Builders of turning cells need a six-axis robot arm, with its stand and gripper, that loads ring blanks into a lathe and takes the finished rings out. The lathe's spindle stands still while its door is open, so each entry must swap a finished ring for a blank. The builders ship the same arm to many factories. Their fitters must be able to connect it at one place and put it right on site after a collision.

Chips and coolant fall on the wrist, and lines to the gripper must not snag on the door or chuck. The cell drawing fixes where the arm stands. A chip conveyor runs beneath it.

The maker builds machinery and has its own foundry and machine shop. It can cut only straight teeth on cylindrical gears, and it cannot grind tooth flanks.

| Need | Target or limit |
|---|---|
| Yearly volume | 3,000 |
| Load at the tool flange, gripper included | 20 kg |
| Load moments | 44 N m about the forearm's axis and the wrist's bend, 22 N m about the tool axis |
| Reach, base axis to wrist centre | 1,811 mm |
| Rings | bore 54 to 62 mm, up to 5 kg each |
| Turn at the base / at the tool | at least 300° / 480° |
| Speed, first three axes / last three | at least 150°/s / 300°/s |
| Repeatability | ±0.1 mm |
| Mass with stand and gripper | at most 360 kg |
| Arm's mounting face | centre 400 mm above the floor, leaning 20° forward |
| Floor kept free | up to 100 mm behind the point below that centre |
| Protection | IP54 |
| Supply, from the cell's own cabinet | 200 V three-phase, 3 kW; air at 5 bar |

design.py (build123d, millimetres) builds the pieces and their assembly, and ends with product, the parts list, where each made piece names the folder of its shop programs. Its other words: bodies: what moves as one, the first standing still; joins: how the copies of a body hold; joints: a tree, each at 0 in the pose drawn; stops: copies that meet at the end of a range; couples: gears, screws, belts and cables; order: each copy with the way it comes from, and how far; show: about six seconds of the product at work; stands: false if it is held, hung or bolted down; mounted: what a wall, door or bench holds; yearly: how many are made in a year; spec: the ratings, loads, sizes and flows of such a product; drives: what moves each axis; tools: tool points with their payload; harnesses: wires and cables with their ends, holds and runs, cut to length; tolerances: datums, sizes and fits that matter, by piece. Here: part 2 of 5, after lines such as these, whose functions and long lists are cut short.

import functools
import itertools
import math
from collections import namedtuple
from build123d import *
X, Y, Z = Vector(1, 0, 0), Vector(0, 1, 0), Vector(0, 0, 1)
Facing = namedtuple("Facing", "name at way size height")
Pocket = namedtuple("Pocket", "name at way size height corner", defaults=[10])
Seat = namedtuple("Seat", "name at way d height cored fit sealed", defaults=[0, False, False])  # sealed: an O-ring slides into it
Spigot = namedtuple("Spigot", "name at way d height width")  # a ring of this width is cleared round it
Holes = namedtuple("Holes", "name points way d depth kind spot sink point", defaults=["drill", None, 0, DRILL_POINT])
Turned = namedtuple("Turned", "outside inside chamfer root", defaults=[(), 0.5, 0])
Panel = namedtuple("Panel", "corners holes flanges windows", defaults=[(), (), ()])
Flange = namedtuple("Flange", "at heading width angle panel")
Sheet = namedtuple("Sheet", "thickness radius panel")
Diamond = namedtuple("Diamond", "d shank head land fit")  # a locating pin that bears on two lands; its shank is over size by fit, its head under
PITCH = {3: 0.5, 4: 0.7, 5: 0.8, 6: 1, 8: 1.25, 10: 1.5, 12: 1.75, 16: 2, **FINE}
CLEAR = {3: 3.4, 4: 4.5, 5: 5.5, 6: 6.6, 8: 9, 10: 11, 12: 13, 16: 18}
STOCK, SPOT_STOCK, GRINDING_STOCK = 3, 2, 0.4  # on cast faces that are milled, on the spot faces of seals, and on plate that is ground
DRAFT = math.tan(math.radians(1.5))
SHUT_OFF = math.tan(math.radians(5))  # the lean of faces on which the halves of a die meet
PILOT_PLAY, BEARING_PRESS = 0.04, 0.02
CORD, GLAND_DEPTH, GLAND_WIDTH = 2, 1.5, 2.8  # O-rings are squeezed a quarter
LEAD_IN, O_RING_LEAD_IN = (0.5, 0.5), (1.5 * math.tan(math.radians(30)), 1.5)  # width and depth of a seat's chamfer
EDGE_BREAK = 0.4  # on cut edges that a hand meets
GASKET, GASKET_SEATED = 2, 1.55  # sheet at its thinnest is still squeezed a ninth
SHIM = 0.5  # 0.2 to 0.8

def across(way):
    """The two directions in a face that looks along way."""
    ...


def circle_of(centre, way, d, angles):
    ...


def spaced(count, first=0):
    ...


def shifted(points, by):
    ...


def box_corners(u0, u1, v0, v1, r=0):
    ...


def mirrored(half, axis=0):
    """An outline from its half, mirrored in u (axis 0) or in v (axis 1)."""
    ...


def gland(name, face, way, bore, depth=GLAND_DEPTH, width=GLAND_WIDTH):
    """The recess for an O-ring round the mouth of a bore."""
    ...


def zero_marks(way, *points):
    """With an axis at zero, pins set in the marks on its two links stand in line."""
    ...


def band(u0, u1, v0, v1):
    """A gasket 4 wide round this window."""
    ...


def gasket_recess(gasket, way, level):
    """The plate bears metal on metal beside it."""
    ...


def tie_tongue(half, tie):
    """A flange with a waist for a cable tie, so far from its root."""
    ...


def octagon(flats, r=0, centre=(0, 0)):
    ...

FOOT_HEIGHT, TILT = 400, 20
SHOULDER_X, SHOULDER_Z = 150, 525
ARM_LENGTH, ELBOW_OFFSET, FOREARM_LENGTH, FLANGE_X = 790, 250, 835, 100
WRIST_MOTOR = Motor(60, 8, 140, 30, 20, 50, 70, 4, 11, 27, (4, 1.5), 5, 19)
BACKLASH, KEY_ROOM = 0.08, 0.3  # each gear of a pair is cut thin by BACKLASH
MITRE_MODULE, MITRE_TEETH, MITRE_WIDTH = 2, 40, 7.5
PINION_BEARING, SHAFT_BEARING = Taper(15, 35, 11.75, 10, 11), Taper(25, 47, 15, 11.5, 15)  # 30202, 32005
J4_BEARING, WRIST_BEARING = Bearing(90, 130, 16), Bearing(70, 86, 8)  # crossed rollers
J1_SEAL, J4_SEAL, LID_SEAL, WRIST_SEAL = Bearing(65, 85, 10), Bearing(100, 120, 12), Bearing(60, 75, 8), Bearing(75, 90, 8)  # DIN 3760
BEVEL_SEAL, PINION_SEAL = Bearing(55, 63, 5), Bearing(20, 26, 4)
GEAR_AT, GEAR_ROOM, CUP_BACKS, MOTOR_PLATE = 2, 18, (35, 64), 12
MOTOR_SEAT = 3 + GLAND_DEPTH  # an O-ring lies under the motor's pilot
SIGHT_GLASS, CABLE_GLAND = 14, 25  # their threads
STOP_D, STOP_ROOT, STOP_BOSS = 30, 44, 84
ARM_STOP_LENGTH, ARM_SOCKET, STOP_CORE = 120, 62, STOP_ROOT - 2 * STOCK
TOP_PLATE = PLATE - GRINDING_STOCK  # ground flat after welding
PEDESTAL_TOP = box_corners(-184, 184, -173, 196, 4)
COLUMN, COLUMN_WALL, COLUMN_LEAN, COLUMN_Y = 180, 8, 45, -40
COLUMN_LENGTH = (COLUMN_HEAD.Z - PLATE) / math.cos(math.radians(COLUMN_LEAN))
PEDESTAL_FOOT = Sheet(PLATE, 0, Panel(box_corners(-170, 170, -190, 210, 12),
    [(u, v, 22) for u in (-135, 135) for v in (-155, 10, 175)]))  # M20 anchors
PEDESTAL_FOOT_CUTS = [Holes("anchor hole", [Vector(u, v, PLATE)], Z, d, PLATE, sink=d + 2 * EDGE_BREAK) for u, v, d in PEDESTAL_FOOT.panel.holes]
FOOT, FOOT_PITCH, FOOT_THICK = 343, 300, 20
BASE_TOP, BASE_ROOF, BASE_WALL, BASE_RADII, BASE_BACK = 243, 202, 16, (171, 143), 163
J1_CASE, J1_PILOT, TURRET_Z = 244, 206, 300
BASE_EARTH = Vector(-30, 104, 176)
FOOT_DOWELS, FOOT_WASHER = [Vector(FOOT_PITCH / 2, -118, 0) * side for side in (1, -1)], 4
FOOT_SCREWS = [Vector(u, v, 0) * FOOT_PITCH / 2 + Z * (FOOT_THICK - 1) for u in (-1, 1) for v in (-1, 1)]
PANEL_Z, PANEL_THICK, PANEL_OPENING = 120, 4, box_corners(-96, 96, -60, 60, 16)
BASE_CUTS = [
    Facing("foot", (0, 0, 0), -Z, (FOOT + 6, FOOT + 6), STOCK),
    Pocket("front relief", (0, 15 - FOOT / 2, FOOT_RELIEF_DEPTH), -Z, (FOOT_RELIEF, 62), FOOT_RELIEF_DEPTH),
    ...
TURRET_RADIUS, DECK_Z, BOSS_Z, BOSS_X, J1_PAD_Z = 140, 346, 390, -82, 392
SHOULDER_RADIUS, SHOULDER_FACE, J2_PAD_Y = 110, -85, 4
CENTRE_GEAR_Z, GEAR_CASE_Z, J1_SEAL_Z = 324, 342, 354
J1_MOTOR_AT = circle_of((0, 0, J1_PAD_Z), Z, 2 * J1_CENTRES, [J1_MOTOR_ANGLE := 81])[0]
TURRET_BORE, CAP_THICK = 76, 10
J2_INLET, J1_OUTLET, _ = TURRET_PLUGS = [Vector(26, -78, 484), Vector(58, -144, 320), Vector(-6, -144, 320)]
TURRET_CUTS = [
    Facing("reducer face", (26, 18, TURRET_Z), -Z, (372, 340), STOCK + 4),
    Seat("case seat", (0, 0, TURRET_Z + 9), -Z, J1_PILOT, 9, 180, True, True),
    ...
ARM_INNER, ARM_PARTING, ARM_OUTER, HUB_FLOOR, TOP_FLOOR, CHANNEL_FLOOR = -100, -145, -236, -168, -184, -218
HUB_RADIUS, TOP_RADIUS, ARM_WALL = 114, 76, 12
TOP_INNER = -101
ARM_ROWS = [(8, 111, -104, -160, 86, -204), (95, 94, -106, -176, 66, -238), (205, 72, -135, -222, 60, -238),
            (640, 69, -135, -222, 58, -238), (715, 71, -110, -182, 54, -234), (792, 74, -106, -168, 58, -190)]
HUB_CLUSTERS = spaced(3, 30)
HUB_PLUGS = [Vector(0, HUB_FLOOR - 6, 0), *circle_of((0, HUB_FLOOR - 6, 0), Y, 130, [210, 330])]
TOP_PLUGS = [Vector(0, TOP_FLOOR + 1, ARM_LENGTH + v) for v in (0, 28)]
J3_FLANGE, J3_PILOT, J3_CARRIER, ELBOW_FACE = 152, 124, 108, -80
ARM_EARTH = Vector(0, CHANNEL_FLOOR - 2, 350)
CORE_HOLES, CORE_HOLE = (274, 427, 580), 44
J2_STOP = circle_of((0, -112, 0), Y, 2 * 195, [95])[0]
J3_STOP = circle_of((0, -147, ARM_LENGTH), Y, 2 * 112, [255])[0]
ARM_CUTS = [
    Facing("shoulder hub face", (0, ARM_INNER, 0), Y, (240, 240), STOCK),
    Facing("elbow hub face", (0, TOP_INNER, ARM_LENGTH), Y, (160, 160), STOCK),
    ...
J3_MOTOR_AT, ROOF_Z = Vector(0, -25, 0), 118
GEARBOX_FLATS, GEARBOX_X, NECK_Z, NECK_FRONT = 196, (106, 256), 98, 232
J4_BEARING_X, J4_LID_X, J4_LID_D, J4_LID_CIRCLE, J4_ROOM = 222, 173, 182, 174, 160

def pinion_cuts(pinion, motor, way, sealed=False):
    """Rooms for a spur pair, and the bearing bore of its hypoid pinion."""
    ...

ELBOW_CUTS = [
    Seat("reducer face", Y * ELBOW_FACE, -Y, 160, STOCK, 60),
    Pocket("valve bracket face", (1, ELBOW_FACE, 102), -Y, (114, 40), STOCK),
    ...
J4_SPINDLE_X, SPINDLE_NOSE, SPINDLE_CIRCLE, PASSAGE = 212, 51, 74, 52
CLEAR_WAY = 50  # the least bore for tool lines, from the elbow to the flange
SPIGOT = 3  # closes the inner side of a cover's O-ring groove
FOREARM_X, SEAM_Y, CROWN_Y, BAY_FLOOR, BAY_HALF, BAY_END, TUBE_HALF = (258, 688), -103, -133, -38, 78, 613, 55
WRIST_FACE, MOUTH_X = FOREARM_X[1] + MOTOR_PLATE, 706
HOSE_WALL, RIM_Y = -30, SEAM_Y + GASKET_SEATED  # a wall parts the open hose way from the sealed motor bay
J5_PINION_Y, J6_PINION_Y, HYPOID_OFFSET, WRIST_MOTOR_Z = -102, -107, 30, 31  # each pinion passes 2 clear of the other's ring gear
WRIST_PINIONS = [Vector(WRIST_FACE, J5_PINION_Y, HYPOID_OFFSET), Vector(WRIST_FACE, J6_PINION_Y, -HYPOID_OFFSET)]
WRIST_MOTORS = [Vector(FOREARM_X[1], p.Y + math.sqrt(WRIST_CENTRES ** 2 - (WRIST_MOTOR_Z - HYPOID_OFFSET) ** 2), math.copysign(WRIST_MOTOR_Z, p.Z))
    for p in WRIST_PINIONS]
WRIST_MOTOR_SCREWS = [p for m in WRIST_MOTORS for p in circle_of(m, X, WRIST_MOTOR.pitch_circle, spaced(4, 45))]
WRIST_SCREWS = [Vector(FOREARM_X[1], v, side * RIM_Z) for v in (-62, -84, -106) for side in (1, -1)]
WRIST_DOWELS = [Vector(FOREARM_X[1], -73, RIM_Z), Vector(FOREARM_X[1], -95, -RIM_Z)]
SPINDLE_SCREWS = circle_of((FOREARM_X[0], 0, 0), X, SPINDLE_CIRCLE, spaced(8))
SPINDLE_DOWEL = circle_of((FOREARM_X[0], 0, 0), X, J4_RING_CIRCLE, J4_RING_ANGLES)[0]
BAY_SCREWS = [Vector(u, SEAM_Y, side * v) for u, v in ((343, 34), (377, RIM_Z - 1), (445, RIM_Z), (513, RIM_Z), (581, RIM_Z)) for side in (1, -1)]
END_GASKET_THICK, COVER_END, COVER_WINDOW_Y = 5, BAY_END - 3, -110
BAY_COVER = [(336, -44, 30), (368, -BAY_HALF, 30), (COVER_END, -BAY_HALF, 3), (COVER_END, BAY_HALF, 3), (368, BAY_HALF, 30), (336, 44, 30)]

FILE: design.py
BAY_GASKET = Sheet(GASKET, 0, Panel(mirrored([(336, 44, 30), (368, BAY_HALF, 30), (BAY_END, BAY_HALF, 0), (BAY_END, 64, 0), (378, 64, 8), (353, 39, 8)], 1),
    [(p.X, p.Z, CLEAR[5]) for p in BAY_SCREWS]))
END_GASKET = Sheet(END_GASKET_THICK, 0, Panel(mirrored([(SEAM_Y, 76, 0), (-113, 76, 8), (CROWN_Y + 0.5, 55, 12)], 1)
    + mirrored([(SEAM_Y, -63, 0), (-110, -63, 4), (-125, -49, 4)], 1)))  # between the cover's end and the collar
BAY_GLAND, FOREARM_EARTH = Vector(460, BAY_FLOOR - 2, 0), Vector(404, BAY_FLOOR - 9, -40)
# The bay's cored walls stand 3 to 4 clear of the motors. Where they pass closer, over the sill and under the collar, their way is milled with the dowel holes
BAY_INSIDE, SILL_X, SILL_Y, SOCKET_WAY_Y = 64, 674, -40, -128.5
# The harness is tied just inside the hose way's mouth, so that J4 twists it over the whole forearm
HOSE_HALF, FOREARM_TIE = 49, Vector(676, -10, 32.5)
ROOF_SCREWS = [Vector(FOREARM_TIE.X - u, FOREARM_TIE.Y, TUBE_HALF + 0.5) for u in (56, 38)]
FOREARM_BRACKET = Sheet(3, 3, Panel([(-8, -8, 3), (8, -8, 3), (8, 28, 0), (-8, 28, 0)], flanges=[Flange((0, 28), 90, 16, 30, Panel(
    box_corners(-8, 8, 0, 12), flanges=[Flange((0, 12), 90, 16, -30, Panel(tie_tongue(8, 13)))]))]))
FOREARM_BRACKET_CUTS = [Holes("threads", [Vector(0, p.X - ROOF_SCREWS[0].X, 0) for p in ROOF_SCREWS], -Z, 5, 3, "tap")]
EQUIPMENT_X, EQUIPMENT_FACE, EQUIPMENT_THREAD = (546, 624), 1 - TUBE_HALF, 10  # a pad in the hose way gives each pair of threads its depth
FOREARM_CUTS = [
    Pocket("cover seam", ((BAY_END + 310) / 2, RIM_Y, 0), -Y, (BAY_END - 310, 184), STOCK + 1),
    Pocket("collar face", (BAY_END - 11, RIM_Y, 0), -Y, (22, 184), 35),
    Seat("gland pad", BAY_GLAND, -Y, 44, STOCK),
    Seat("gland hole", BAY_GLAND + Y * 14, -Y, CABLE_GLAND - PITCH[CABLE_GLAND], 14),
    Holes("gland thread", [BAY_GLAND], -Y, CABLE_GLAND, HOSE_WALL - BAY_GLAND.Y, "tap"),
    Pocket("earth pad", FOREARM_EARTH, -Y, (26, 26), 4, 6),
    Holes("earth thread", [FOREARM_EARTH], -Y, 4, 8, "tap"),
    Holes("cover threads", shifted(BAY_SCREWS, Y * GASKET_SEATED), -Y, 5, 10, "tap"),
    Facing("root face", (FOREARM_X[0], 0, 0), -X, (140, 140), STOCK),
    Seat("passage", (FOREARM_X[0] + 30, 0, 0), -X, PASSAGE, 30, 44),
    Seat("spindle seat", (FOREARM_X[0] + 5, 0, 0), -X, 60, 5, PASSAGE, True),
    Holes("spindle threads", SPINDLE_SCREWS, -X, 8, 19, "tap"),
    Holes("spindle dowel hole", [SPINDLE_DOWEL], -X, 6, 9, "ream"),
    Pocket("wrist face", (FOREARM_X[1], -88.5, 0), X, (106, 180), MOUTH_X - FOREARM_X[1]),
    Pocket("sill", (SILL_X - 2, SILL_Y - 10, 0), X, (20, 2 * BAY_INSIDE + 3), FOREARM_X[1] + 2 - SILL_X, 6),
    Pocket("way for the J6 motor's sockets", (BAY_END - 4, SOCKET_WAY_Y + 12, -WRIST_MOTOR_Z), X, (24, 46), FOREARM_X[1] + 4 - BAY_END),
    Holes("wrist threads", WRIST_SCREWS, X, 6, 16, "tap"),
    Holes("dowel holes", WRIST_DOWELS, X, 5, 9, "ream"),
    Holes("equipment threads", [Vector(u, v, EQUIPMENT_FACE) for u in EQUIPMENT_X for v in (-22, 14)], -Z, 6, EQUIPMENT_THREAD, "tap", (10, 6)),
    zero_marks(-Z, (266, 0, -63.5)),
    Holes("bracket screw holes", shifted(ROOF_SCREWS, Z * 1.5), Z, CLEAR[5], 8, sink=14.2),
]
BAY_COVER_CUTS = [
    Facing("seam face", (474, SEAM_Y, 0), Y, (284, 164), STOCK),
    Holes("screw holes", BAY_SCREWS, Y, CLEAR[5], 8),
    Holes("screw seats", shifted(BAY_SCREWS, -Y * 7), -Y, CLEAR[5], 0, spot=(15, 22)),
]
WRIST_PLATE = [(-36, -BAY_HALF + 12, 4), (-36, BAY_HALF - 12, 4), (-48, BAY_HALF, 6), (-113, BAY_HALF, 8), (CROWN_Y, 56, 12), (CROWN_Y, -56, 12),
    (-113, -BAY_HALF, 8), (-48, -BAY_HALF, 6)]
WRIST_GASKET = band(J6_PINION_Y - 20, -56, -50.5, 50.5)
WRIST_PLATE_CUTS = [
    *(Seat("motor seat", m + X * MOTOR_SEAT, -X, WRIST_MOTOR.pilot, MOTOR_SEAT, 0, True) for m in WRIST_MOTORS),
    *(Seat("motor gear passage", m + X * (MOTOR_PLATE + 0.5), -X, d, MOTOR_PLATE + 0.5 - MOTOR_SEAT) for m, d in zip(WRIST_MOTORS, (28, 30))),
    Holes("motor threads", WRIST_MOTOR_SCREWS, -X, 4, 6, "tap"),
    Holes("screw holes", WRIST_SCREWS, -X, CLEAR[6], MOTOR_PLATE),
    Holes("dowel holes", WRIST_DOWELS, -X, 5, MOTOR_PLATE, "ream"),
    gasket_recess(WRIST_GASKET, X, WRIST_FACE),
    *(Seat("room for the pinion's screw", p - X * 5, X, 20, 5) for p in WRIST_PINIONS),
]

# ---------------------------------------------------------------- wrist
WRIST_FLATS, WRIST_INNER, WRIST_OUTER, WRIST_FLANGE, WRIST_ROOM = 134, -58, -129, 14, 111
WRIST_PARTING, WRIST_COVER_THICK, WRIST_COVER_CIRCLE = -108, 4, 124
J5_BEARING_Y, HEAD_FACE, HEAD_WALL, HEAD_RADIUS, HEAD_X = -70, -50, -27, 57, (20, 76)
HUB_SEAT_Y, BEVEL_SEAL_X = -33.5, HEAD_X[0] + 3
J5_CLAMP_SCREWS = circle_of((FOREARM_LENGTH, J5_BEARING_Y - WRIST_BEARING.width - SHIM, 0), Y, 99, spaced(8))
WRIST_COVER_SCREWS = circle_of((FOREARM_LENGTH, WRIST_OUTER, 0), Y, WRIST_COVER_CIRCLE, spaced(8))
WRIST_DATUMS = circle_of((FOREARM_LENGTH, WRIST_OUTER, 0), Y, 130, [-22.5, 22.5])  # reamed with the bearing seat, they locate the later cuts
WRIST_GLASS = Vector(0, 0, WRIST_COVER_THICK)
WRIST_PLUGS = shifted([Y * 44, -Y * 44], WRIST_GLASS)  # oil inlet and drain
WRIST_CUTS = [
    Pocket("cover face", (FOREARM_LENGTH + 6, WRIST_OUTER, 0), -Y, (WRIST_FLATS + 14, WRIST_FLATS + 26), STOCK + 2),
    Seat("gear room", (FOREARM_LENGTH, J5_CLAMP_SCREWS[0].Y, 0), -Y, WRIST_ROOM, J5_CLAMP_SCREWS[0].Y - WRIST_OUTER, 70),
    gland("cover", (FOREARM_LENGTH, WRIST_OUTER, 0), -Y, WRIST_ROOM),
    Seat("J5 bearing seat", (FOREARM_LENGTH, J5_BEARING_Y + SHIM, 0), -Y, WRIST_BEARING.outside, WRIST_BEARING.width + 2 * SHIM, 70, True),
    Seat("bearing shoulder", (FOREARM_LENGTH, WRIST_INNER - 7, 0), -Y, 81, 5 - SHIM, 70),
    Holes("clamp ring threads", J5_CLAMP_SCREWS, -Y, 4, 9, "tap"),
    Holes("cover threads", WRIST_COVER_SCREWS, -Y, 4, 11, "tap"),
    Holes("locating holes", WRIST_DATUMS, -Y, 6, 8, "ream"),
    Pocket("inner face", (FOREARM_LENGTH, WRIST_INNER, 0), Y, (WRIST_FLATS + 12, WRIST_FLATS + 12), STOCK),
    Seat("seal seat", (FOREARM_LENGTH, WRIST_INNER - WRIST_SEAL.width, 0), Y, WRIST_SEAL.outside, WRIST_SEAL.width, 70, True),
    Facing("flange face", (WRIST_FACE, -85, 0), -X, (108, 164), STOCK + 1),
    *(cut for p, m in zip(WRIST_PINIONS, WRIST_MOTORS) for cut in pinion_cuts(p, m, -X, sealed=True)),
    Holes("dowel holes", shifted(WRIST_DOWELS, X * MOTOR_PLATE), -X, 5, 18, "ream"),
    Holes("screw holes", shifted(WRIST_SCREWS, X * MOTOR_PLATE), -X, CLEAR[6], 18),
    *(Pocket("screw ledge", (WRIST_FACE + WRIST_FLANGE + 12, -83, side * 64), Z * side, (24, 114), 17, 8) for side in (1, -1)),
    zero_marks(Z, (FOREARM_LENGTH, -66, WRIST_FLATS / 2 + 0.5)),
]
WRIST_COVER_CUTS = [Spigot("spigot", (0, 0, 0), -Z, WRIST_ROOM - 0.1, SPIGOT, 20),
                    Holes("screw holes", circle_of(WRIST_GLASS, Z, WRIST_COVER_CIRCLE, spaced(8)), Z, CLEAR[4], WRIST_COVER_THICK, sink=9),
                    Holes("oil ports", WRIST_PLUGS, Z, 8, WRIST_COVER_THICK + SPIGOT, "tap"),
                    Holes("sight glass thread", [WRIST_GLASS], Z, SIGHT_GLASS, WRIST_COVER_THICK + SPIGOT, "tap")]
HUB_ANGLES = RETAINER_ANGLES = [30, 70, 110, 150, 210, 250, 290, 330]
BEVEL_ANGLES = [0, 45, 135, 180, 225, 315]
HUB_CIRCLE, J5_RING_CIRCLE, BEVEL_CIRCLE, FLANGE_CIRCLE, RETAINER_CIRCLE = 100, 58.5, 44, 60, 101
J5_HUB_SCREWS = circle_of((0, HEAD_FACE, 0), Y, HUB_CIRCLE, HUB_ANGLES)
HEAD_FRONT = Vector(HEAD_X[1] + SHIM + SPIGOT, 0, 0)
RETAINER_SCREWS = circle_of(HEAD_FRONT, X, RETAINER_CIRCLE, RETAINER_ANGLES)
HEAD_CUTS = [
    Facing("hub face", (12, HEAD_FACE, 0), -Y, (148, 122), 8),
    Seat("hub seat", (0, HUB_SEAT_Y, 0), -Y, 86, HUB_SEAT_Y - HEAD_FACE, 0, True),
    gland("hub", Y * HEAD_FACE, -Y, 86),
    Holes("hub threads", J5_HUB_SCREWS, -Y, 5, 10, "tap"),
    Facing("front face", HEAD_FRONT, X, (122, 122), STOCK),
    Seat("bevel room", (BEVEL_SEAL_X + BEVEL_SEAL.width, 0, 0), X, 83, HEAD_FRONT.X - BEVEL_SEAL_X - BEVEL_SEAL.width, 48),
    gland("retainer", HEAD_FRONT, X, WRIST_BEARING.outside),
    Seat("J6 bearing seat", (HEAD_X[1] - WRIST_BEARING.width - SHIM, 0, 0), X, WRIST_BEARING.outside,
         WRIST_BEARING.width + 2 * SHIM + SPIGOT - GLAND_DEPTH, 83, True),
    Seat("seal seat", (BEVEL_SEAL_X, 0, 0), X, BEVEL_SEAL.outside, BEVEL_SEAL.width, 48, True),
    Seat("bevel hub bore", (HEAD_X[0] - 1, 0, 0), X, BEVEL_SEAL.bore + 1, 4, 48),
    Holes("retainer threads", RETAINER_SCREWS, X, 4, 11, "tap"),
    zero_marks(Z, (0, -40, HEAD_RADIUS - 0.5)),
]
J5_HUB_Y, HUB_SHOULDER = HEAD_FACE + 4, 8
J5_HUB = Turned([(86 - PILOT_PLAY, 4), (2 * HEAD_RADIUS, 7), (WRIST_SEAL.bore, 13), (WRIST_BEARING.bore, 14)],
    [(SHAFT_BEARING.outside - BEARING_PRESS, SHAFT_BEARING.width), (40, HUB_SHOULDER), (SHAFT_BEARING.outside - BEARING_PRESS, SHAFT_BEARING.width)])
J5_HUB_CUTS = [Holes("ring gear threads", circle_of((0, 0, 38), Z, J5_RING_CIRCLE, spaced(8)), Z, 5, 12, "tap"),
               Holes("screw holes", circle_of((0, 0, 11), Z, HUB_CIRCLE, HUB_ANGLES), Z, CLEAR[5], 7, sink=11.2)]
J5_CLAMP_THICK = 4.5
J5_CLAMP = Turned([(110, J5_CLAMP_THICK)], [(81, J5_CLAMP_THICK)])
J5_CLAMP_CUTS = [Holes("screw holes", circle_of(Z * J5_CLAMP_THICK, Z, 99, spaced(8)), Z, CLEAR[4], J5_CLAMP_THICK, sink=9)]
# The J6 cross shaft runs in two taper bearings, back to back. Three shims set its mitre mesh, its preload and its hypoid mesh
BEVEL_FACE, J6_SHAFT_Y, J6_RING_BACK, J6_KEY, J6_KEY_AT = 34, -39.5, -124, (8, 7, 28), 63  # the key is DIN 6885 B
J6_SHAFT = Turned([(56 - PILOT_PLAY, 6), (SHAFT_BEARING.bore, 72)])
J6_SPACER = Turned([(31, HUB_SHOULDER - SHIM)], [(SHAFT_BEARING.bore + 0.1, HUB_SHOULDER - SHIM)], 0.3)
J6_SHAFT_CUTS = [Holes("end thread", [Z * 78], Z, 8, 16, "tap"),
                 Holes("bevel gear threads", circle_of((0, 0, 0), Z, BEVEL_CIRCLE, spaced(8)), -Z, 5, 6, "tap"),
                 Pocket("keyway", (SHAFT_BEARING.bore / 2 - 4, 0, J6_KEY_AT + 1), X, (J6_KEY[0], J6_KEY[2] + 9), 4, 3)]
FLANGE_BACK, FLANGE_GROOVE, BEVEL_SCREW_SEAT = 50, (6, 3), 42
FLANGE = Turned([(WRIST_BEARING.bore, FLANGE_GROOVE[0]), (WRIST_BEARING.bore - 2 * GLAND_DEPTH, FLANGE_GROOVE[1]), (WRIST_BEARING.bore, 17), (WRIST_SEAL.bore, 24)],
    [(CLEAR_WAY, 50)])
FLANGE_CUTS = [Holes("tool threads", circle_of((0, 0, 50), Z, FLANGE_CIRCLE, spaced(8, 22.5)), Z, 4, 10, "tap"),
               Holes("tool dowel hole", circle_of((0, 0, 50), Z, FLANGE_CIRCLE, [90]), Z, 4, 6, "ream"),  # also the zero mark of J6
               Holes("bevel screw holes", circle_of((0, 0, BEVEL_SCREW_SEAT), Z, FLANGE_CIRCLE, BEVEL_ANGLES), Z, CLEAR[4], BEVEL_SCREW_SEAT, spot=(7.5, 8))]
RETAINER_GRIP, RETAINER_RIM = 6.5, 10.5
RETAINER = Turned([(WRIST_BEARING.outside - PILOT_PLAY, SPIGOT), (112, RETAINER_RIM)],
    [(81, SPIGOT + RETAINER_RIM - WRIST_SEAL.width), (WRIST_SEAL.outside, WRIST_SEAL.width)])
RETAINER_CUTS = [Holes("screw holes", circle_of(Z * (SPIGOT + RETAINER_GRIP), Z, RETAINER_CIRCLE, RETAINER_ANGLES), Z, CLEAR[4], RETAINER_GRIP, spot=(8, 4)),
                 zero_marks(Z, (0, RETAINER_CIRCLE / 2, SPIGOT + RETAINER_RIM))]

# ---------------------------------------------------------------- double gripper
GRIPPER_X, GRIPPER_D, GRIPPER_HEIGHT, GRIPPER_PLATE, STEM_END, JAW_STROKE = 232, 90, 44, 24, 180, 6
STEM = Turned([(CLEAR_WAY - PILOT_PLAY, 4), (78, 8), (46, 72)], [(CABLE_GLAND - PITCH[CABLE_GLAND], 60)])
STEM_SCREWS, STEM_DOWELS = ([Vector(STEM_END, 0, side * v) for side in (-1, 1)] for v in (7, 17))
STEM_DIAMOND = Diamond(6, 10, 10, 1.5, 0.016)
STEM_CUTS = [Holes("flange screw holes", circle_of((0, 0, 4), Z, FLANGE_CIRCLE, spaced(8, 22.5)), -Z, CLEAR[4], 8),
             Holes("dowel hole", circle_of((0, 0, 4), Z, FLANGE_CIRCLE, [90]), -Z, 4, 8, "ream"),
             Holes("gland thread", [Vector(0, 0, 0)], -Z, CABLE_GLAND, 8, "tap"),
             Holes("plate threads", [Vector(0, p.Z, 84) for p in STEM_SCREWS], Z, 6, 14, "tap"),
             Holes("plate dowel holes", [Vector(0, p.Z, 84) for p in STEM_DOWELS], Z, 6, 10, "ream"),
             *(Holes("hose outlets", [Vector(side * 23, 0, 44)], X * side, 18, 16, sink=24) for side in (1, -1))]
GRIPPER_PLATE_OUTLINE = [(STEM_END, -26, 3), (GRIPPER_X - 20, -48, 44), (GRIPPER_X + 48, -48, 47), (GRIPPER_X + 48, 48, 47), (GRIPPER_X - 20, 48, 44),
    (STEM_END, 26, 3)]
GRIPPERS = [Plane((GRIPPER_X, side * GRIPPER_PLATE / 2, 0), Z * side, Y * side).location for side in (1, -1)]
GRIPPER_HOLES = circle_of((0, 0, 0), Z, 72, spaced(3, 60))
GRIPPER_PINS = 22
GRIPPER_DOWELS = [Vector(GRIPPER_X, -GRIPPER_PLATE / 2, side * GRIPPER_PINS) for side in (1, -1)]
GRIPPER_PLATE_CUTS = [Holes("gripper threads", circle_of((GRIPPER_X, -GRIPPER_PLATE / 2, 0), Y, 72, spaced(6, 30)), -Y, 6, GRIPPER_PLATE, "tap"),
                      Holes("gripper dowel holes", GRIPPER_DOWELS, -Y, 5, GRIPPER_PLATE, "ream"),
                      Holes("stem screw counterbores", shifted(STEM_SCREWS, X * 68), X, CLEAR[6], 0, spot=(11, 33)),
                      Holes("stem screw holes", STEM_SCREWS, -X, CLEAR[6], 68),
                      Holes("stem dowel holes", STEM_DOWELS, -X, 6, 10, "ream")]
# The jaws grip a ring from inside, in bores of 52 to 64; it seats on their steps, under which the screw heads lie.
JAW_WIDTH, JAW_HOLES, JAW_REACH, JAW_STEP, JAW_HEIGHT, JAW_SEAT = 15, (25, 38.5), 32, 12, 42, 7.5
JAW_NOSE = JAW_REACH - JAW_STROKE  # the radius of the smallest bore
JAW = Sheet(JAW_WIDTH, 0, Panel([(18, 0, 1), (45, 0, 1), (45, JAW_STEP + 1, 1), (JAW_REACH + 1, JAW_STEP + 1, 1), (JAW_REACH + 1, JAW_HEIGHT - 6, 0),
    (JAW_REACH - 2, JAW_HEIGHT, 1), (18, JAW_HEIGHT, 1)]))
JAW_CUTS = [Spigot("gripping face", (JAW_REACH - JAW_NOSE, JAW_STEP, JAW_WIDTH / 2), Y, 2 * JAW_NOSE, JAW_HEIGHT - JAW_STEP, 16),
            *(Holes("screw hole", [Vector(u, JAW_SEAT, JAW_WIDTH / 2)], Y, CLEAR[4], JAW_SEAT, spot=(7.5, top - JAW_SEAT))
              for u, top in zip(JAW_HOLES, (JAW_HEIGHT, JAW_STEP)))]


# ================================================================ modelling helpers
def at(point, way=Z, side=None):
    """The place of a piece whose own z points along way, and whose own x along side."""
    return Plane(Vector(point), side or across(way)[0], way).location


def corner_arcs(corners):
    """For each corner (u, v, radius) of an outline: where its arc starts, its middle and its end."""
    points, arcs = [Vector(c[0], c[1]) for c in corners], []
    for k, (p, corner) in enumerate(zip(points, corners)):
        back, on = (points[k - 1] - p).normalized(), (points[(k + 1) % len(points)] - p).normalized()
        half, r = math.radians(back.get_angle(on)) / 2, corner[2]
        arcs.append((p + back * r / math.tan(half), p + (back + on).normalized() * (r / math.sin(half) - r),
            p + on * r / math.tan(half)) if r else (p, None, p))
    return arcs


def outline(corners, way=Z, level=0):
    """A closed outline with round corners, square to way at that level."""
    u, v = across(way)
    arcs = [[p if p is None else u * p.X + v * p.Y + way * level for p in arc] for arc in corner_arcs(corners)]
    edges = []
    for (start, middle, end), following in zip(arcs, arcs[1:] + arcs[:1]):
        edges += [] if middle is None else [Edge.make_three_point_arc(start, middle, end)]
        edges.append(Edge.make_line(end, following[0]))
    return Wire(edges)


def inset(corners, by):
    """The same outline, so much smaller all round."""
    points = [Vector(c[0], c[1]) for c in corners]
    turn = math.copysign(1, sum(a.cross(b).Z for a, b in zip(points, points[1:] + points[:1])))
    smaller = []
    for k, p in enumerate(points):
        a, b = (Z.cross(side).normalized() * turn for side in (p - points[k - 1], points[(k + 1) % len(points)] - p))
        q = p + (a + b) * by / (1 + a.dot(b))
        smaller.append((q.X, q.Y, corners[k][2] and max(corners[k][2] - by * math.copysign(1, a.cross(b).Z * turn), 2)))
    return smaller


def lofted(way, sections, edges=(0, 0)):
    """A faceted body through (level, corners) sections; edges rounds its two ends."""
    solid = Solid.make_loft([outline(corners, way, level) for level, corners in sections], ruled=True)
    for r, (level, _) in zip(edges, (sections[0], sections[-1])):
        if r:
            solid = solid.fillet(r, [e for e in solid.edges() if all(abs((e @ t).dot(way) - level) < 1e-3 for t in (0, 0.5, 1))])
    return solid


def drafted(way, corners, start, end, parting=0, edges=(0, 0)):
    """A pad that has this outline at the mould's parting and tapers away from it."""
    levels = [start, *([parting] if start < parting < end else []), end]
    return lofted(way, [(level, inset(corners, abs(level - parting) * DRAFT)) for level in levels], edges)


def prism(way, corners, start, end):
    return Solid.extrude(Face(outline(corners, way, start)), way * (end - start))


def spun(corners, centre=(0, 0, 0), way=Z):
    """A body of revolution from (radius, level, corner radius) points."""
    section = at(centre, way) * Rot(0, 0, 17) * Face(outline([(*c, 0)[:3] for c in corners], Y))
    return Solid.revolve(section, 360, Axis(Vector(centre), way))


def rod(d, start, end, centre=(0, 0, 0), way=Z):
    return Solid.make_cylinder(d / 2, end - start, Plane(at(Vector(centre) + way * start, way)))

def drilled_size(holes):
    """Diameter and full depth of the drill that goes before a tap or a reamer."""
    if holes.kind == "tap":
        return round(holes.d - PITCH[holes.d] + 0.01, 1), holes.depth + 4 * PITCH[holes.d]
    return (holes.d - 0.2, holes.depth + 2) if holes.kind == "ream" else (holes.d, holes.depth + 0.5)


def finished_depth(holes):
    return holes.depth + (2 * PITCH[holes.d] if holes.kind == "tap" else 1.4)


def removed(cut):
    """The metal that a machined feature takes away."""
    if isinstance(cut, Seat):
        r, (wide, deep) = cut.d / 2, O_RING_LEAD_IN if cut.sealed else LEAD_IN
        mouth = [(r, cut.height - deep), (r + wide, cut.height)] if cut.fit else [(r, cut.height)]
        return [spun([(0, 0), (r, 0), *mouth, (0, cut.height)], cut.at, cut.way)]
    if isinstance(cut, Spigot):
        return [spun(box_corners(cut.d / 2, cut.d / 2 + cut.width, 0, cut.height + 0.5), cut.at, cut.way)]
    if isinstance(cut, Holes):
        (d, depth), r = drilled_size(cut), cut.d / 2
        wall = [(0, -depth - d / 2 / math.tan(math.radians(cut.point / 2))), (d / 2, -depth)]
        wall += [(d / 2, -finished_depth(cut)), (r, -finished_depth(cut))] if d < cut.d else []
        wall += [(r, r - cut.sink / 2), (cut.sink / 2, 0)] if cut.sink else [(r, 0)]
        top = [(cut.spot[0] / 2, 0), (cut.spot[0] / 2, cut.spot[1]), (0, cut.spot[1])] if cut.spot else [(0, 0)]
        return [spun((wall if cut.depth else [(0, 0)]) + top, p, cut.way) for p in cut.points]
    (w, h), corner = cut.size, getattr(cut, "corner", 0)
    return [at(cut.at, cut.way) * prism(Z, box_corners(-w / 2, w / 2, -h / 2, h / 2, corner), 0, cut.height + 0.5)]


def machined(blank, cuts):
    with BuildPart() as piece:
        add(blank)
        for cut in cuts:
            add(removed(cut), mode=Mode.SUBTRACT)
    return piece.part


def grooves(steps):
    return [k for k in range(1, len(steps) - 1) if steps[k][0] < min(steps[k - 1][0], steps[k + 1][0])]


def turned_wall(steps, chamfer, out):
    """(radius, z) along the outside (out = 1) or the bore (out = -1), with a chamfer on each edge that stands out."""
    wall, z = [], 0
    for k, (d, length) in enumerate(steps):
        for neighbour, level, into in ((k - 1, z, 1), (k + 1, z + length, -1)):
            beside_o_ring = neighbour in grooves(steps) and steps[2 * neighbour - k][0] == d
            proud = not 0 <= neighbour < len(steps) or ((d - steps[neighbour][0]) * out > 2 * chamfer and not beside_o_ring)
            wall += [(d / 2 - out * chamfer, level), (d / 2, level + into * chamfer)][::into] if proud else [(d / 2, level)]
        z += length
    return wall


def turned_walls(shape):
    outside, inside = turned_wall(shape.outside, shape.chamfer, 1), turned_wall(shape.inside, shape.chamfer, -1)
    length = outside[-1][1]
    if inside and inside[-1][1] < length:  # a blind bore
        inside = inside[:-2] + [(inside[-2][0], inside[-1][1]), (0, inside[-1][1]), (0, length)]
    return outside, inside or [(0, 0), (0, length)]


def turned(shape, cuts=()):
    outside, inside = turned_walls(shape)
    with BuildPart() as piece:
        with BuildSketch(Plane.XZ):
            Polygon(*outside, *inside[::-1], align=None)
        revolve(axis=Axis.Z)
        if shape.root:
            shoulder = shape.outside[0][1]
            fillet(piece.edges().filter_by(GeomType.CIRCLE).filter_by_position(Axis.Z, shoulder - 0.1, shoulder + 0.1).sort_by(SortBy.RADIUS)[0], shape.root)
    return machined(piece.part, cuts)


def folded(sheet, cuts=()):
    with BuildPart() as piece:
        panels = [(Location(), sheet.panel)]
        for place, panel in panels:
            openings = [Pos(u, v) * Wire.make_circle(d / 2) for u, v, d in panel.holes] + [outline(w) for w in panel.windows]
            extrude(place * Face(outline(panel.corners), openings), sheet.thickness, dir=Plane(place).z_dir)
            for flange in panel.flanges:
                root = place * Pos(*flange.at) * Rot(0, 0, flange.heading - 90)
                pivot = Pos(0, 0, sheet.thickness + sheet.radius if flange.angle > 0 else -sheet.radius)
                edge = root * Face(outline(box_corners(-flange.width / 2, flange.width / 2, 0, sheet.thickness), Y))
                revolve(edge, Axis((root * pivot).position, Plane(root).x_dir * flange.angle), abs(flange.angle))
                panels.append((root * pivot * Rot(flange.angle, 0, 0) * pivot.inverse(), flange.panel))
    return machined(piece.part, cuts)


def tooth_gap(module, pitch):
    """The gap between two involute teeth of 20 degrees, on +x, for this pitch radius."""
    base, root, tip = pitch * math.cos(math.radians(20)), pitch - 1.25 * module, pitch + 1.1 * module
    involute = lambda r: math.tan(a := math.acos(min(base / r, 1))) - a
    half = lambda r: (math.pi * module / 2 + BACKLASH) / (2 * pitch) - involute(pitch) + involute(r)
    radii = [root + (tip - root) * k / 4 for k in range(5)]
    left, right = ([Vector(r * math.cos(half(r)), side * r * math.sin(half(r))) for r in radii] for side in (1, -1))
    return Face(Wire([Edge.make_spline(left), Edge.make_line(left[-1], right[-1]), Edge.make_spline(right[::-1]), Edge.make_line(right[0], left[0])]))


def tooth_gaps(gear):
    """A tooth stands on +x."""
    gap = tooth_gap(gear.module, gear.module * gear.teeth / 2)
    return [Rot(0, 0, a) * gap for a in spaced(gear.teeth, 180 / gear.teeth)]


def mitre_gaps(first):
    """The gaps of a straight mitre gear round z, whose cone has its apex at the origin."""
    cone = MITRE_MODULE * MITRE_TEETH / math.sqrt(2)
    heel = Pos(0, 0, cone * math.sqrt(2)) * Rot(0, 45, 0) * tooth_gap(MITRE_MODULE, cone).outer_wire()
    gap = Solid.make_loft([heel.scale(1 + reach / cone, about=(0, 0, 0)) for reach in (1, -MITRE_WIDTH - 1)], ruled=True)
    return [Rot(0, 0, a) * gap for a in spaced(MITRE_TEETH, first)]


def spur_gear(gear):
    bore, length = gear.blank.inside[0]
    with BuildPart() as piece:
        add(turned(gear.blank))
        extrude(tooth_gaps(gear), gear.width, dir=Z, mode=Mode.SUBTRACT)
        Box(bore / 2 + gear.key[1] + KEY_ROOM, gear.key[0] + gear.key_play, length, align=(Align.MIN, Align.CENTER, Align.MIN), mode=Mode.SUBTRACT)
    return piece.part


def blended(wall, pad, radius, where=lambda middle: True):
    """A wall and a pad on it, with a fillet where they meet."""
    both = wall + pad
    return both.fillet(radius, [edge for edge in new_edges(wall, pad, combined=both) if where(edge.center())])


def edges_at(builder, *points):
    return [builder.edges().sort_by(lambda edge: (edge @ 0.5 - Vector(p)).length)[0] for p in points]


def casting(skin, rooms):
    with BuildPart() as piece:
        add(skin)
        for room in rooms:
            add(room, mode=Mode.SUBTRACT)
    return piece.part


# ================================================================ pedestal
PEDESTAL_TOP_CUTS = [Holes("foot threads", [Vector(p.X, p.Y, TOP_PLATE) for p in FOOT_SCREWS], Z, 16, TOP_PLATE, "tap"),
                     Holes("dowel holes", shifted(FOOT_DOWELS, Z * TOP_PLATE), Z, 12, 12, "ream")]


def dressed_plate(sheet, cuts=()):
    with BuildPart() as piece:
        add(folded(sheet))
        chamfer([edge for face in piece.faces().filter_by(Plane.XY) for edge in face.outer_wire().edges()], EDGE_BREAK)
    return machined(piece.part, cuts)


def make_pedestal_foot():
    return dressed_plate(PEDESTAL_FOOT, PEDESTAL_FOOT_CUTS)


def make_pedestal_column():
    with BuildPart() as column:
        with BuildSketch(Plane.XY.offset(-COLUMN)):
            RectangleRounded(COLUMN, COLUMN, 2 * COLUMN_WALL)
            RectangleRounded(COLUMN - 2 * COLUMN_WALL, COLUMN - 2 * COLUMN_WALL, COLUMN_WALL, mode=Mode.SUBTRACT)
        extrude(amount=COLUMN_LENGTH + 2 * COLUMN)
        split(bisect_by=Plane(Rot(-COLUMN_LEAN, 0, 0)), keep=Keep.TOP)
        split(bisect_by=Plane(Pos(0, 0, COLUMN_LENGTH) * Rot(TILT - COLUMN_LEAN, 0, 0)), keep=Keep.BOTTOM)
    return column.part


def make_pedestal_top():
    return dressed_plate(Sheet(TOP_PLATE, 0, Panel(PEDESTAL_TOP)), PEDESTAL_TOP_CUTS)


# ================================================================ castings: each is its skin, less its cored rooms, less its machining
# The loaded inside corners have their fillets; the small ones, which the pattern maker fills with wax, are drawn sharp
@functools.cache
def base_skin():
    top, land = BASE_TOP + STOCK, BASE_BACK + STOCK
    with BuildPart() as skin:
        add(spun([(0, -STOCK), (260, -STOCK), (260, FOOT_THICK), (BASE_RADII[0], FOOT_THICK, 12), (BASE_RADII[1], top, 16), (0, top)]))
        add(drafted(Z, box_corners(-FOOT / 2, FOOT / 2, -FOOT / 2, FOOT / 2, 16), -STOCK, top + 1, -STOCK), mode=Mode.INTERSECT)
        add(lofted(Z, [(10, box_corners(-132, 132, 20, 170, 14)), (208, box_corners(-126, 126, 20, land + 0.5, 14)),
            (236, box_corners(-112, 112, 20, 120, 14))], (0, 6)))  # connector box
        add(drafted(Z, box_corners(-68, 68, 100, land + 2, 5), 196, top, 196))  # stop boss
        add(prism(Y, box_corners(-140, 140, PANEL_Z - 84, top), land, 180), mode=Mode.SUBTRACT)  # land for the connector plate
    return skin.part


def base_rooms():
    low, high = (r - BASE_WALL for r in BASE_RADII)
    earth_boss = prism(Y, box_corners(BASE_EARTH.X - 9, BASE_EARTH.X + 9, BASE_EARTH.Z - 9, BASE_ROOF + 10, 8), BASE_EARTH.Y - 18, BASE_EARTH.Y)
    return [room - earth_boss for room in (
        spun([(0, -STOCK), (low + 2, -STOCK), (high + 4, BASE_ROOF, 20), (14, BASE_ROOF), (14, BASE_TOP + STOCK), (0, BASE_TOP + STOCK)]),
        Pos(0, 0, PANEL_Z) * prism(Y, PANEL_OPENING, 40, 172),
        prism(Y, box_corners(-113, 113, 34, 197, 16), 50, 146))]


def make_base():
    return machined(casting(base_skin(), base_rooms()), BASE_CUTS)


@functools.cache
def turret_skin():
    low, shoulder, r = TURRET_Z - STOCK, (SHOULDER_X, 0, SHOULDER_Z), SHOULDER_RADIUS
    pad_x = J1_MOTOR_AT.X
    deck = spun([(0, low), (TURRET_RADIUS, low), (TURRET_RADIUS, 326, 8), (124, DECK_Z + 4, 8), (70, DECK_Z + 12, 40), (0, DECK_Z + 12)])
    ground = spun([(0, 312), (130, 312), (134, 332), (123.8, DECK_Z + 3.7, 8), (70, DECK_Z + 11.7, 40), (0, DECK_Z + 11.7)])  # fillets run out just under the deck
    ring = spun([(0, SHOULDER_FACE - STOCK), (r - 1, SHOULDER_FACE - STOCK), (r, -46, 14), (82, -6, 5), (0, -6)], shoulder, Y)
    upright = drafted(Y, [(14, 310, 4), (186, 310, 4), (186, 345, 10), (256, 440, 40), (256, 512, 6), (45, 512, 6), (36, 440, 30), (14, 400, 10)], -82, 2,
        edges=(7, 0))
    rib = drafted(Y, [(-24, 330, 6), (64, 330, 6), (64, 540, 8), (14, 540, 12), (8, 460.5, 12), (-42, 445, 6), (-24, 396, 40)], -75, -47, edges=(4, 3))
    port = spun([(0, -3), (10, -3, 2), (10.5, 10), (0, 10)], J2_INLET, Y)
    with BuildPart() as skin:
        add(blended(deck, upright, 12, lambda middle: middle.Z > 312 and middle.Y < -1))  # deck and upright
        add(blended(ring, blended(ground, blended(rib, port, 3), 8), 6))  # shoulder ring, and the rib whose shoulder stops J2
        add(drafted(Y, box_corners(SHOULDER_X - 66, SHOULDER_X + 66, SHOULDER_Z - 66, SHOULDER_Z + 66, 10), -30, J2_PAD_Y + STOCK))  # J2 motor pad
        add(drafted(Y, box_corners(60, 206, low - 2, 368, 6), -84, 10, edges=(3, 3)))  # stop housing
        add(blended(ground, drafted(Y, box_corners(BOSS_X - STOCK, 56, 320, BOSS_Z + STOCK, 6), -50, 58, edges=(3, 3)), 5))  # centre boss
        add(drafted(Y, [(pad_x - 46, low + 1, 12), (pad_x + 46, low + 1, 12), (pad_x + 72, 356, 20), (pad_x + 72, J1_PAD_Z + 7, 9),
            (pad_x - 72, J1_PAD_Z + 7, 9), (pad_x - 72, 356, 20)], 1, 180, edges=(0, 3)))  # J1 motor pad
        add(drafted(Y, box_corners(-154, -100, 306, DECK_Z + 1, 7), -58, 56, edges=(4, 4)))  # rear pad
        add(drafted(Y, box_corners(-26, 78, low + 2, 342, 9), -146, -1, edges=(4, 0)))  # fork-lift pad
        fillet(edges_at(skin, (-123, -28, 346), (-124, 27, 346), (28, -129, 339)), 10)  # both pads into the deck
        add(blended(ground, drafted(Y, [(-17, 334, 6), (8, 334, 6), (8, 408, 8), (-17, 388, 8)], -92, -60, edges=(4, 0)), 7))  # toe of the rib
        add(drafted(Y, box_corners(SHOULDER_X + 2, SHOULDER_X + 38, SHOULDER_Z + 94, SHOULDER_Z + r + 7, 6), -74, -36, -55))  # eye bolt boss
    return skin.part


def turret_rooms():
    low = TURRET_Z - STOCK - 4
    return [spun([(0, low), (93, low), (93, GEAR_CASE_Z - STOCK, 4), (TURRET_BORE / 2, GEAR_CASE_Z - STOCK), (TURRET_BORE / 2, 470), (0, 470)]),
            spun([(0, 311), (32, 311, 4), (32, 350, 6), (48, 366, 6), (48, J1_PAD_Z + 10), (0, J1_PAD_Z + 10)], (J1_MOTOR_AT.X, J1_MOTOR_AT.Y, 0)),
            spun([(0, SHOULDER_FACE - STOCK), (85, SHOULDER_FACE - STOCK), (84, -46, 12), (62, -22, 6), (52, -22), (52, J2_PAD_Y + STOCK),
                (0, J2_PAD_Y + STOCK)], (SHOULDER_X, 0, SHOULDER_Z), Y),
            lofted(Y, [(level, [(96, 372, 8), (182, 372, 8), (222, 424, 8), (150, 408, 60), (96, 420, 8)]) for level in (-62, 24)], (6, 0))]


def make_turret():
    return machined(casting(turret_skin(), turret_rooms()), TURRET_CUTS)


def arm_section(half, inner, bevel, face, outer):
    lean = lambda y: half - abs(y - ARM_PARTING) * DRAFT
    return mirrored([(lean(inner), inner, 8), (half, ARM_PARTING, 0), (lean(bevel), bevel, 10), (face, outer, 10)])


@functools.cache
def lower_arm_skin():
    inner, elbow, boss = ARM_INNER + STOCK, (0, 0, ARM_LENGTH), STOP_BOSS / 2
    recess = mirrored([(81, -81, 80), (81, 16, 60), (56, 86, 24)])
    with BuildPart() as skin:
        add(lofted(Z, [(row[0], arm_section(*row[1:])) for row in ARM_ROWS]))
        add(spun([(0, inner), (HUB_RADIUS - 2, inner), (HUB_RADIUS, ARM_PARTING), (HUB_RADIUS - 1, -152, 10), (91, -202, 6), (0, -202)], way=Y))
        add([drafted(Y, box_corners(side * 106 - 10, side * 106 + 10, -14, 14, 4), -178, -146, ARM_PARTING, (2, 0)) for side in (1, -1)])  # lugs
        add(spun([(0, TOP_INNER + STOCK), (TOP_RADIUS - 1.5, TOP_INNER + STOCK), (TOP_RADIUS, ARM_PARTING), (TOP_RADIUS - 1, -172, 16), (64, -191, 10),
            (0, -191)], elbow, Y))
        add(spun([(0, STOCK), (boss - 1, STOCK, 3), (boss + 1, -19, 8), (boss + 10, -27), (0, -27)], J2_STOP, Y))  # stop boss
        add(lofted(Y, [(-245, inset(recess, -3)), (HUB_FLOOR - 2, recess)]), mode=Mode.SUBTRACT)  # recess for the hub screws
        for angle in HUB_CLUSTERS:  # ribs between the screw clusters
            add(Rot(0, -angle - 60, 0) * drafted(Y, box_corners(5, 86, -7, 7, 3), HUB_FLOOR - 5, HUB_FLOOR, HUB_FLOOR))
        add([spun([(0, -7), (14, -7), (12, 1, 1), (0, 1)], p, -Y) for p in HUB_PLUGS])
        add(lofted(Y, [(-245, box_corners(-29, 29, 40, 760, 8)), (CHANNEL_FLOOR, box_corners(-26, 26, 44, 756, 8))], (0, 5)),
            mode=Mode.SUBTRACT)  # cable channel
        add(spun([(0, -3), (9, -3), (8, 2, 1), (0, 2)], ARM_EARTH, -Y))
        add(lofted(Y, [(-245, box_corners(-34, 34, 716, 866, 14)), (TOP_FLOOR, box_corners(-30, 30, 728, 852, 12))], (0, 4)),
            mode=Mode.SUBTRACT)  # recess at the elbow
        add(lofted(Y, [(-200, box_corners(-27, 27, 838, 880, 10)), (TOP_FLOOR + 12, box_corners(-22, 22, 846, 880, 8))], (0, 3)), mode=Mode.SUBTRACT)  # notch in its rim
        add([spun([(0, 0), (8, 0), (7.8, SPOT_STOCK), (0, SPOT_STOCK)], p, -Y) for p in HUB_PLUGS + TOP_PLUGS])  # stock under the plugs' seals
    return skin.part


def lower_arm_rooms():
    def hollow(half, inner, outer):
        side, rib = half - ARM_WALL - 1, max(outer + 6, CHANNEL_FLOOR + ARM_WALL - 2)
        return mirrored([(side, inner - ARM_WALL, 8), (side, outer + 12, 6), (side - 8, outer, 3), (37, outer, 3), (30, rib, 3)])
    # each stop's socket lies in a block that ties it to the rear wall; a post carries the J2 stop's screw to the outer wall
    boss = STOP_BOSS / 2 - 2
    posts = [Pos(J2_STOP) * drafted(Y, box_corners(-110, boss, -boss + 4, boss - 4, 34), -ARM_SOCKET - 8, 20, edges=(10, 0)), rod(28, -115, 0, J2_STOP, Y),
             Pos(J3_STOP) * drafted(Y, box_corners(-110, boss, -boss + 4, 70, 34), -100, 40)]
    room = lofted(Z, [(122, hollow(86, -113, -206)), (205, hollow(72, -135, -221)), (640, hollow(69, -135, -221)), (704, hollow(68, -116, -204))], (3, 3))
    return [(room - posts).solids().sort_by(SortBy.VOLUME)[-1],
            *(rod(CORE_HOLE, -152, -132, (0, 0, z), Y) for z in CORE_HOLES),
            *(rod(STOP_CORE, STOCK - ARM_SOCKET, 40, stop, Y) for stop in (J2_STOP, J3_STOP)),
            spun([(0, -96), (101, -96), (100, -108), (88, -108), (87, -137), (76, -137), (75, -145), (0, -145)], way=Y),
            spun([(0, -97), (61, -97), (60, -129), (51, -129), (50, -137), (0, -137)], (0, 0, ARM_LENGTH), Y)]


def make_lower_arm():
    return machined(casting(lower_arm_skin(), lower_arm_rooms()), ARM_CUTS)


def gearbox_section(flats, r):
    half, flat = flats / 2, flats * math.tan(math.pi / 8) / 2
    crown = half + flat * DRAFT
    return mirrored([(u, v + ELBOW_OFFSET, corner)
        for u, v, corner in ((0, -crown, 0), (flat, -half, r), (half, -flat, r), (half, flat, r), (flat, half, r), (0, crown, 0))])


@functools.cache
def elbow_housing_skin():
    back, front, face = GEARBOX_X[0] - STOCK, GEARBOX_X[1] + STOCK, ELBOW_FACE - STOCK
    web = [(-78, -78, 8), (62, -78, 30), (112, 20, 30), (112, ROOF_Z + 4, 6), (-50, ROOF_Z + 4, 8), (-78, 66, 12)]
    throat = [(52, 132, 2), (62, ROOF_Z - 2, 8), (107, ROOF_Z - 2, 30), (107, 150, 2), (52, 150, 2)]
    bevelled = [(-56, -56, 8), (52, -64, 30), (106, 24, 30), (106, ROOF_Z - 3, 6), (-48, ROOF_Z - 3, 8), (-58, 60, 12)]
    lug = [(61, 71.5, 4), (86, 34, 40), (91, -15, 4), (126, -30, 6), (127, 58, 60), (81, 110.5, 6)]
    with BuildPart() as skin:
        add(lofted(X, [(back, gearbox_section(GEARBOX_FLATS, 16)), (204, gearbox_section(GEARBOX_FLATS, 16)), (front, gearbox_section(146, 40))]))  # J4 gearbox
        add(drafted(Y, box_corners(back + 5, NECK_FRONT + STOCK, NECK_Z - STOCK - 1, 212, 12), -68, 62, edges=(10, 5)))  # neck
        add(drafted(Y, box_corners(140, NECK_FRONT, NECK_Z - STOCK - 0.5, 120, 6), -76, -40, edges=(3, 0)))  # flange for the motor plate
        add(drafted(Y, [(186, 104, 6), (210, 104, 6), (212, 222, 6), (194, 222, 6)], -80, -60, edges=(4, 0)))  # rib over the pinion's bore
        add(lofted(Y, [(-78, bevelled), (-58, inset(web, 2)), (-32, inset(web, 1))], (3, 0)))  # web round J3
        add(spun([(0, face), (77, face), (78, -50), (0, -50)], way=Y))  # reducer boss
        add(drafted(Y, box_corners(-68, 68, -68, 68, 8), -40, J3_MOTOR_AT.Y + STOCK, -40))  # motor pad
        add(lofted(Y, [(-50, [(-74, 74, 4), (120, 74, 4), (120, ROOF_Z + 2, 4), (-49, ROOF_Z + 2, 6)]),
                       (0, [(-73, 78, 4), (122, 98, 4), (122, ROOF_Z + 4, 4), (-51, ROOF_Z + 4, 6)]),
                       (58, [(-59, 102, 4), (120, 102, 4), (120, ROOF_Z + 2, 4), (-49, ROOF_Z + 2, 6)])]))  # roof over the motor
        add(drafted(Y, box_corners(-50, 54, 88, ROOF_Z - 2, 6), face, -60))  # valve bracket pad
        add(drafted(Y, [(30, -62, 6), (74, -79, 20), (136, -42, 16), (134, NECK_Z - 4, 26), (176, NECK_Z - 2, 6), (176, 206, 6), (109, 206, 6),
                        (109, 150, 0), (60, 112, 0), (30, 112, 6)], -79, -47, edges=(3, 3)))  # side web, from the reducer up to the gearbox
        add(drafted(Y, [(68, 112, 1), (117, 112, 1), (117, 152, 1)], -64, 54))  # gusset
        add(lofted(Y, [(level, inset(throat, -abs(level) * DRAFT)) for level in (-90, 0, 70)]), mode=Mode.SUBTRACT)  # one wide radius from the roof to the neck
        add(drafted(Y, inset(lug, -28 * DRAFT), -106, -70, -70, (3, 0)))  # its ends stop J3
        add(drafted(Y, [(72, 92, 6), (100, 86, 6), (140, 134, 6), (127, 153, 6)], -87, -60, edges=(3, 0)))  # diagonal rib
        add(drafted(Y, box_corners(131, 157, 128, 182, 7), -84, -56, edges=(2, 0)))  # equipment pad
        fillet(edges_at(skin, (159, 62, 173), (108, -17, 151)), 5)  # neck into the gearbox
        fillet(edges_at(skin, (216, 62, 181), (235, -12, 165)), 3)
        fillet(edges_at(skin, (89, -79, 6)), 5)  # root of the stop lug
        fillet(edges_at(skin, (22, -32, 79)), 8)  # roof into the web
        fillet(edges_at(skin, (91, -47, -17)), 5)  # side web into the web
        fillet(edges_at(skin, (155, -79, 155)), 3)  # round the equipment pad
        fillet(edges_at(skin, (191, -68, 149)), 8)  # behind the neck's rib
    return skin.part


def elbow_housing_rooms():
    back, front, face, pad = GEARBOX_X[0] - STOCK, GEARBOX_X[1] + STOCK, ELBOW_FACE - STOCK, J3_MOTOR_AT.Y + STOCK
    return [spun([(0, back), (88, back), (88, J4_LID_X - STOCK, 3), (77, J4_LID_X - STOCK), (77, J4_BEARING_X - STOCK), (55, J4_BEARING_X - STOCK),
                  (55, front - 13), (35, front - 13), (35, front), (0, front)], (0, 0, ELBOW_OFFSET), X),  # the lip at its front holds the casting on the mill
            spun([(0, face), (32, face), (32, face + 11), (52, face + 11), (52, pad), (0, pad)], way=Y),  # reducer bore, with a lip for the same use
            prism(Z, box_corners(117, 153, 8, 52, 10), 90, 130),  # cable way
            prism(Z, box_corners(116, 166, -51, 53, 10), 121, 200),
            prism(Z, box_corners(140, 210, -6, 48, 10), 129, 152)]


def make_elbow_housing():
    return machined(casting(elbow_housing_skin(), elbow_housing_rooms()), ELBOW_CUTS)


def forearm_section(tube, waist, half, outer, bevel):
    """The tube round the axis, which widens at waist to the motor bay on its right."""
    flat = tube * 0.42
    return mirrored([(tube + 1, 0, 0), (tube, flat, 24), (flat, tube, 24), (waist + 20, tube + 1, 8), (waist, half, 8), (outer + bevel, half + 0.5, 5),
        (outer, half - bevel, 5), (outer - 1.5, 0, 0)], 1)


@functools.cache
def forearm_skin():
    seam, front = RIM_Y - 2, FOREARM_X[1] + STOCK
    bay = mirrored([(TUBE_HALF + 1, 0, 0), (TUBE_HALF, 24, 24), (24, TUBE_HALF, 24), (-28, TUBE_HALF + 2, 8), (-48, BAY_HALF, 8), (-96, BAY_HALF + 0.5, 5),
        (seam, BAY_HALF, 1), (seam - 1.5, 0, 0)], 1)
    with BuildPart() as skin:
        add(lofted(X, [(FOREARM_X[0] - STOCK, forearm_section(62, -16, 62.5, -62, 34)), (274, forearm_section(62, -16, 62.5, -64, 34)),
                       (334, forearm_section(TUBE_HALF, -48, 70, seam, 24)), (370, bay), (front, bay)]))
        add(prism(X, mirrored([(-70, 70, 0), (-98, BAY_HALF - 0.5, 0), (-113, BAY_HALF - 0.5, 8), (CROWN_Y, 56, 12), (CROWN_Y - 1.5, 0, 0)], 1),
            BAY_END - STOCK, front))  # collar
        add(prism(X, mirrored([(TUBE_HALF - 0.6, 23.6, 24), (23.6, TUBE_HALF - 0.6, 24), (HOSE_WALL - 5, TUBE_HALF - 0.6, 3)], 1),
            front - 1, MOUTH_X))  # mouth of the hose way
    return skin.part


def forearm_rooms():
    front = FOREARM_X[1] + STOCK
    tube = lambda right, half: mirrored([(HOSE_HALF, 21, 18), (21, HOSE_HALF, 18), (right, half, 10)], 1)
    bay = lambda half, floor: mirrored([(floor, half - 14, 4), (floor - 14, half, 4), (SEAM_Y - 6, half, 0)], 1)
    collar = lambda floor: mirrored([(floor, BAY_INSIDE, 3), (-110, BAY_INSIDE, 4), (-127, 50, 4)], 1)
    pads = [prism(Y, box_corners(FOREARM_EARTH.X - 10, FOREARM_EARTH.X + 10, -70, -30, 4), FOREARM_EARTH.Y - 2, HOSE_WALL), rod(40, -2, 8, BAY_GLAND, Y)]
    equipment_pads = [prism(Y, box_corners(u - 9, u + 9, EQUIPMENT_FACE, EQUIPMENT_FACE + EQUIPMENT_THREAD, 4), HOSE_WALL - 1, HOSE_HALF) for u in EQUIPMENT_X]
    return [rod(46, FOREARM_X[0] - STOCK, 300, way=X),
            lofted(X, [(286, tube(-40, 44)), (342, tube(-84, 40)), (347, tube(HOSE_WALL, HOSE_HALF)), (MOUTH_X + 1, tube(HOSE_WALL, HOSE_HALF))])
            - equipment_pads,
            lofted(X, [(354, bay(38, BAY_FLOOR)), (378, bay(BAY_INSIDE, BAY_FLOOR)), (BAY_END - 8, bay(BAY_INSIDE, BAY_FLOOR))]) - pads,
            lofted(X, [(BAY_END - 20, collar(BAY_FLOOR)), (SILL_X, collar(BAY_FLOOR)), (SILL_X + 6, collar(SILL_Y - 2)), (front, collar(SILL_Y - 2))])]


def make_forearm():
    return machined(casting(forearm_skin(), forearm_rooms()), FOREARM_CUTS)


def cover_section(by):
    """The cover's outline so far in; its front end stands nearly upright."""
    return [(COVER_END - by / 24 if u > 500 else u, v, 3 if u > 500 else r) for u, v, r in inset(BAY_COVER, by)]


@functools.cache
def forearm_cover_skin():
    with BuildPart() as skin:
        loft([Face(outline(cover_section(by), Y, level)) for level, by in ((SEAM_Y + STOCK, -0.2), (-111, 1.2), (-121, 5.5), (-129, 14), (CROWN_Y, 25))])
    return skin.part


def forearm_cover_rooms():
    inside = lambda by: [(min(u, COVER_END - 4 - by / 8), v, r) for u, v, r in cover_section(by)]
    mouth = SEAM_Y + STOCK + 1
    window = box_corners(BAY_END - 20, BAY_END + 10, -56, 56, 3)
    return [lofted(Y, [(CROWN_Y + 5, inside(26)), (-119, inside(18.5)), (mouth, inset(inside(18), -0.8))]),
            lofted(Y, [(COVER_WINDOW_Y, window), (mouth, inset(window, (COVER_WINDOW_Y - mouth) * SHUT_OFF))])]  # the motors pass here


def make_forearm_cover():
    return machined(casting(forearm_cover_skin(), forearm_cover_rooms()), BAY_COVER_CUTS)


@functools.cache
def wrist_housing_skin():
    def neck(inner, half, outer):
        return mirrored([(inner, half - (inner - WRIST_PARTING) * DRAFT, 8), (WRIST_PARTING, half, 0), (outer + 12, half - 0.5, 6), (outer, half - 13, 8)], 1)
    with BuildPart() as skin:
        add(drafted(Y, octagon(WRIST_FLATS + 2, 23, (FOREARM_LENGTH, 0)), WRIST_OUTER - STOCK, WRIST_INNER + STOCK, WRIST_PARTING))
        add(lofted(X, [(WRIST_FACE + 8, neck(-48, 62, CROWN_Y + 0.5)), (726, neck(-52, 60, CROWN_Y + 0.5)), (744, neck(-77, 56, -131.5)),
            (760, neck(-77, 56, -131.5)), (800, neck(-62, 56, -131))]))
        add(prism(X, WRIST_PLATE, WRIST_FACE - 10, WRIST_FACE + 30) & drafted(Y,
            box_corners(WRIST_FACE - STOCK - 0.5, WRIST_FACE + WRIST_FLANGE + 3, 0.1 - BAY_HALF, BAY_HALF - 0.1), -140, -30, WRIST_PARTING))  # flange
    return skin.part


def wrist_housing_rooms():
    return [spun([(0, WRIST_INNER + STOCK), (37, WRIST_INNER + STOCK), (37, -81), (53, -81), (53, CROWN_Y - 2), (0, CROWN_Y - 2)], (FOREARM_LENGTH, 0, 0), Y)]


def make_wrist_housing():
    return machined(casting(wrist_housing_skin(), wrist_housing_rooms()), WRIST_CUTS)


@functools.cache
def wrist_head_skin():
    r, flat = HEAD_RADIUS, 24
    barrel = mirrored([(0, -r - 1, 0), (flat, -r, 40), (r, -flat, 40), (r, flat, 40), (flat, r, 40), (0, r + 1, 0)])
    with BuildPart() as skin:
        add(lofted(X, [(HEAD_X[0], inset(barrel, 9)), (HEAD_X[0] + 12, barrel), (HEAD_FRONT.X + STOCK, barrel)]))
        add(drafted(Y, [(-r, -r + 1, r - 2), (70, -r + 1, 8), (70, r - 1, 8), (-r, r - 1, r - 2)], HEAD_FACE - STOCK, HEAD_WALL,
            HEAD_WALL, (0, 3)))  # side plate
        add(drafted(Y, box_corners(44, 66, -r - 7, -r + 8, 4), -14, 14, edges=(3, 3)))  # lug
        add(drafted(Y, box_corners(38, 69, -r + 0.5, r - 0.5, 8), HEAD_WALL - 6, 0))  # haunch
        split(bisect_by=Plane.XZ.offset(STOCK - HEAD_FACE), keep=Keep.BOTTOM)
    return skin.part


def wrist_head_rooms():
    return [spun([(0, HEAD_X[0]), (25.5, HEAD_X[0]), (25.5, 31), (38, 31), (38, HEAD_FRONT.X + STOCK), (0, HEAD_FRONT.X + STOCK)], way=X),
        rod(80, -60, HUB_SEAT_Y - STOCK, way=Y)]


def make_wrist_head():
    return machined(casting(wrist_head_skin(), wrist_head_rooms()), HEAD_CUTS)
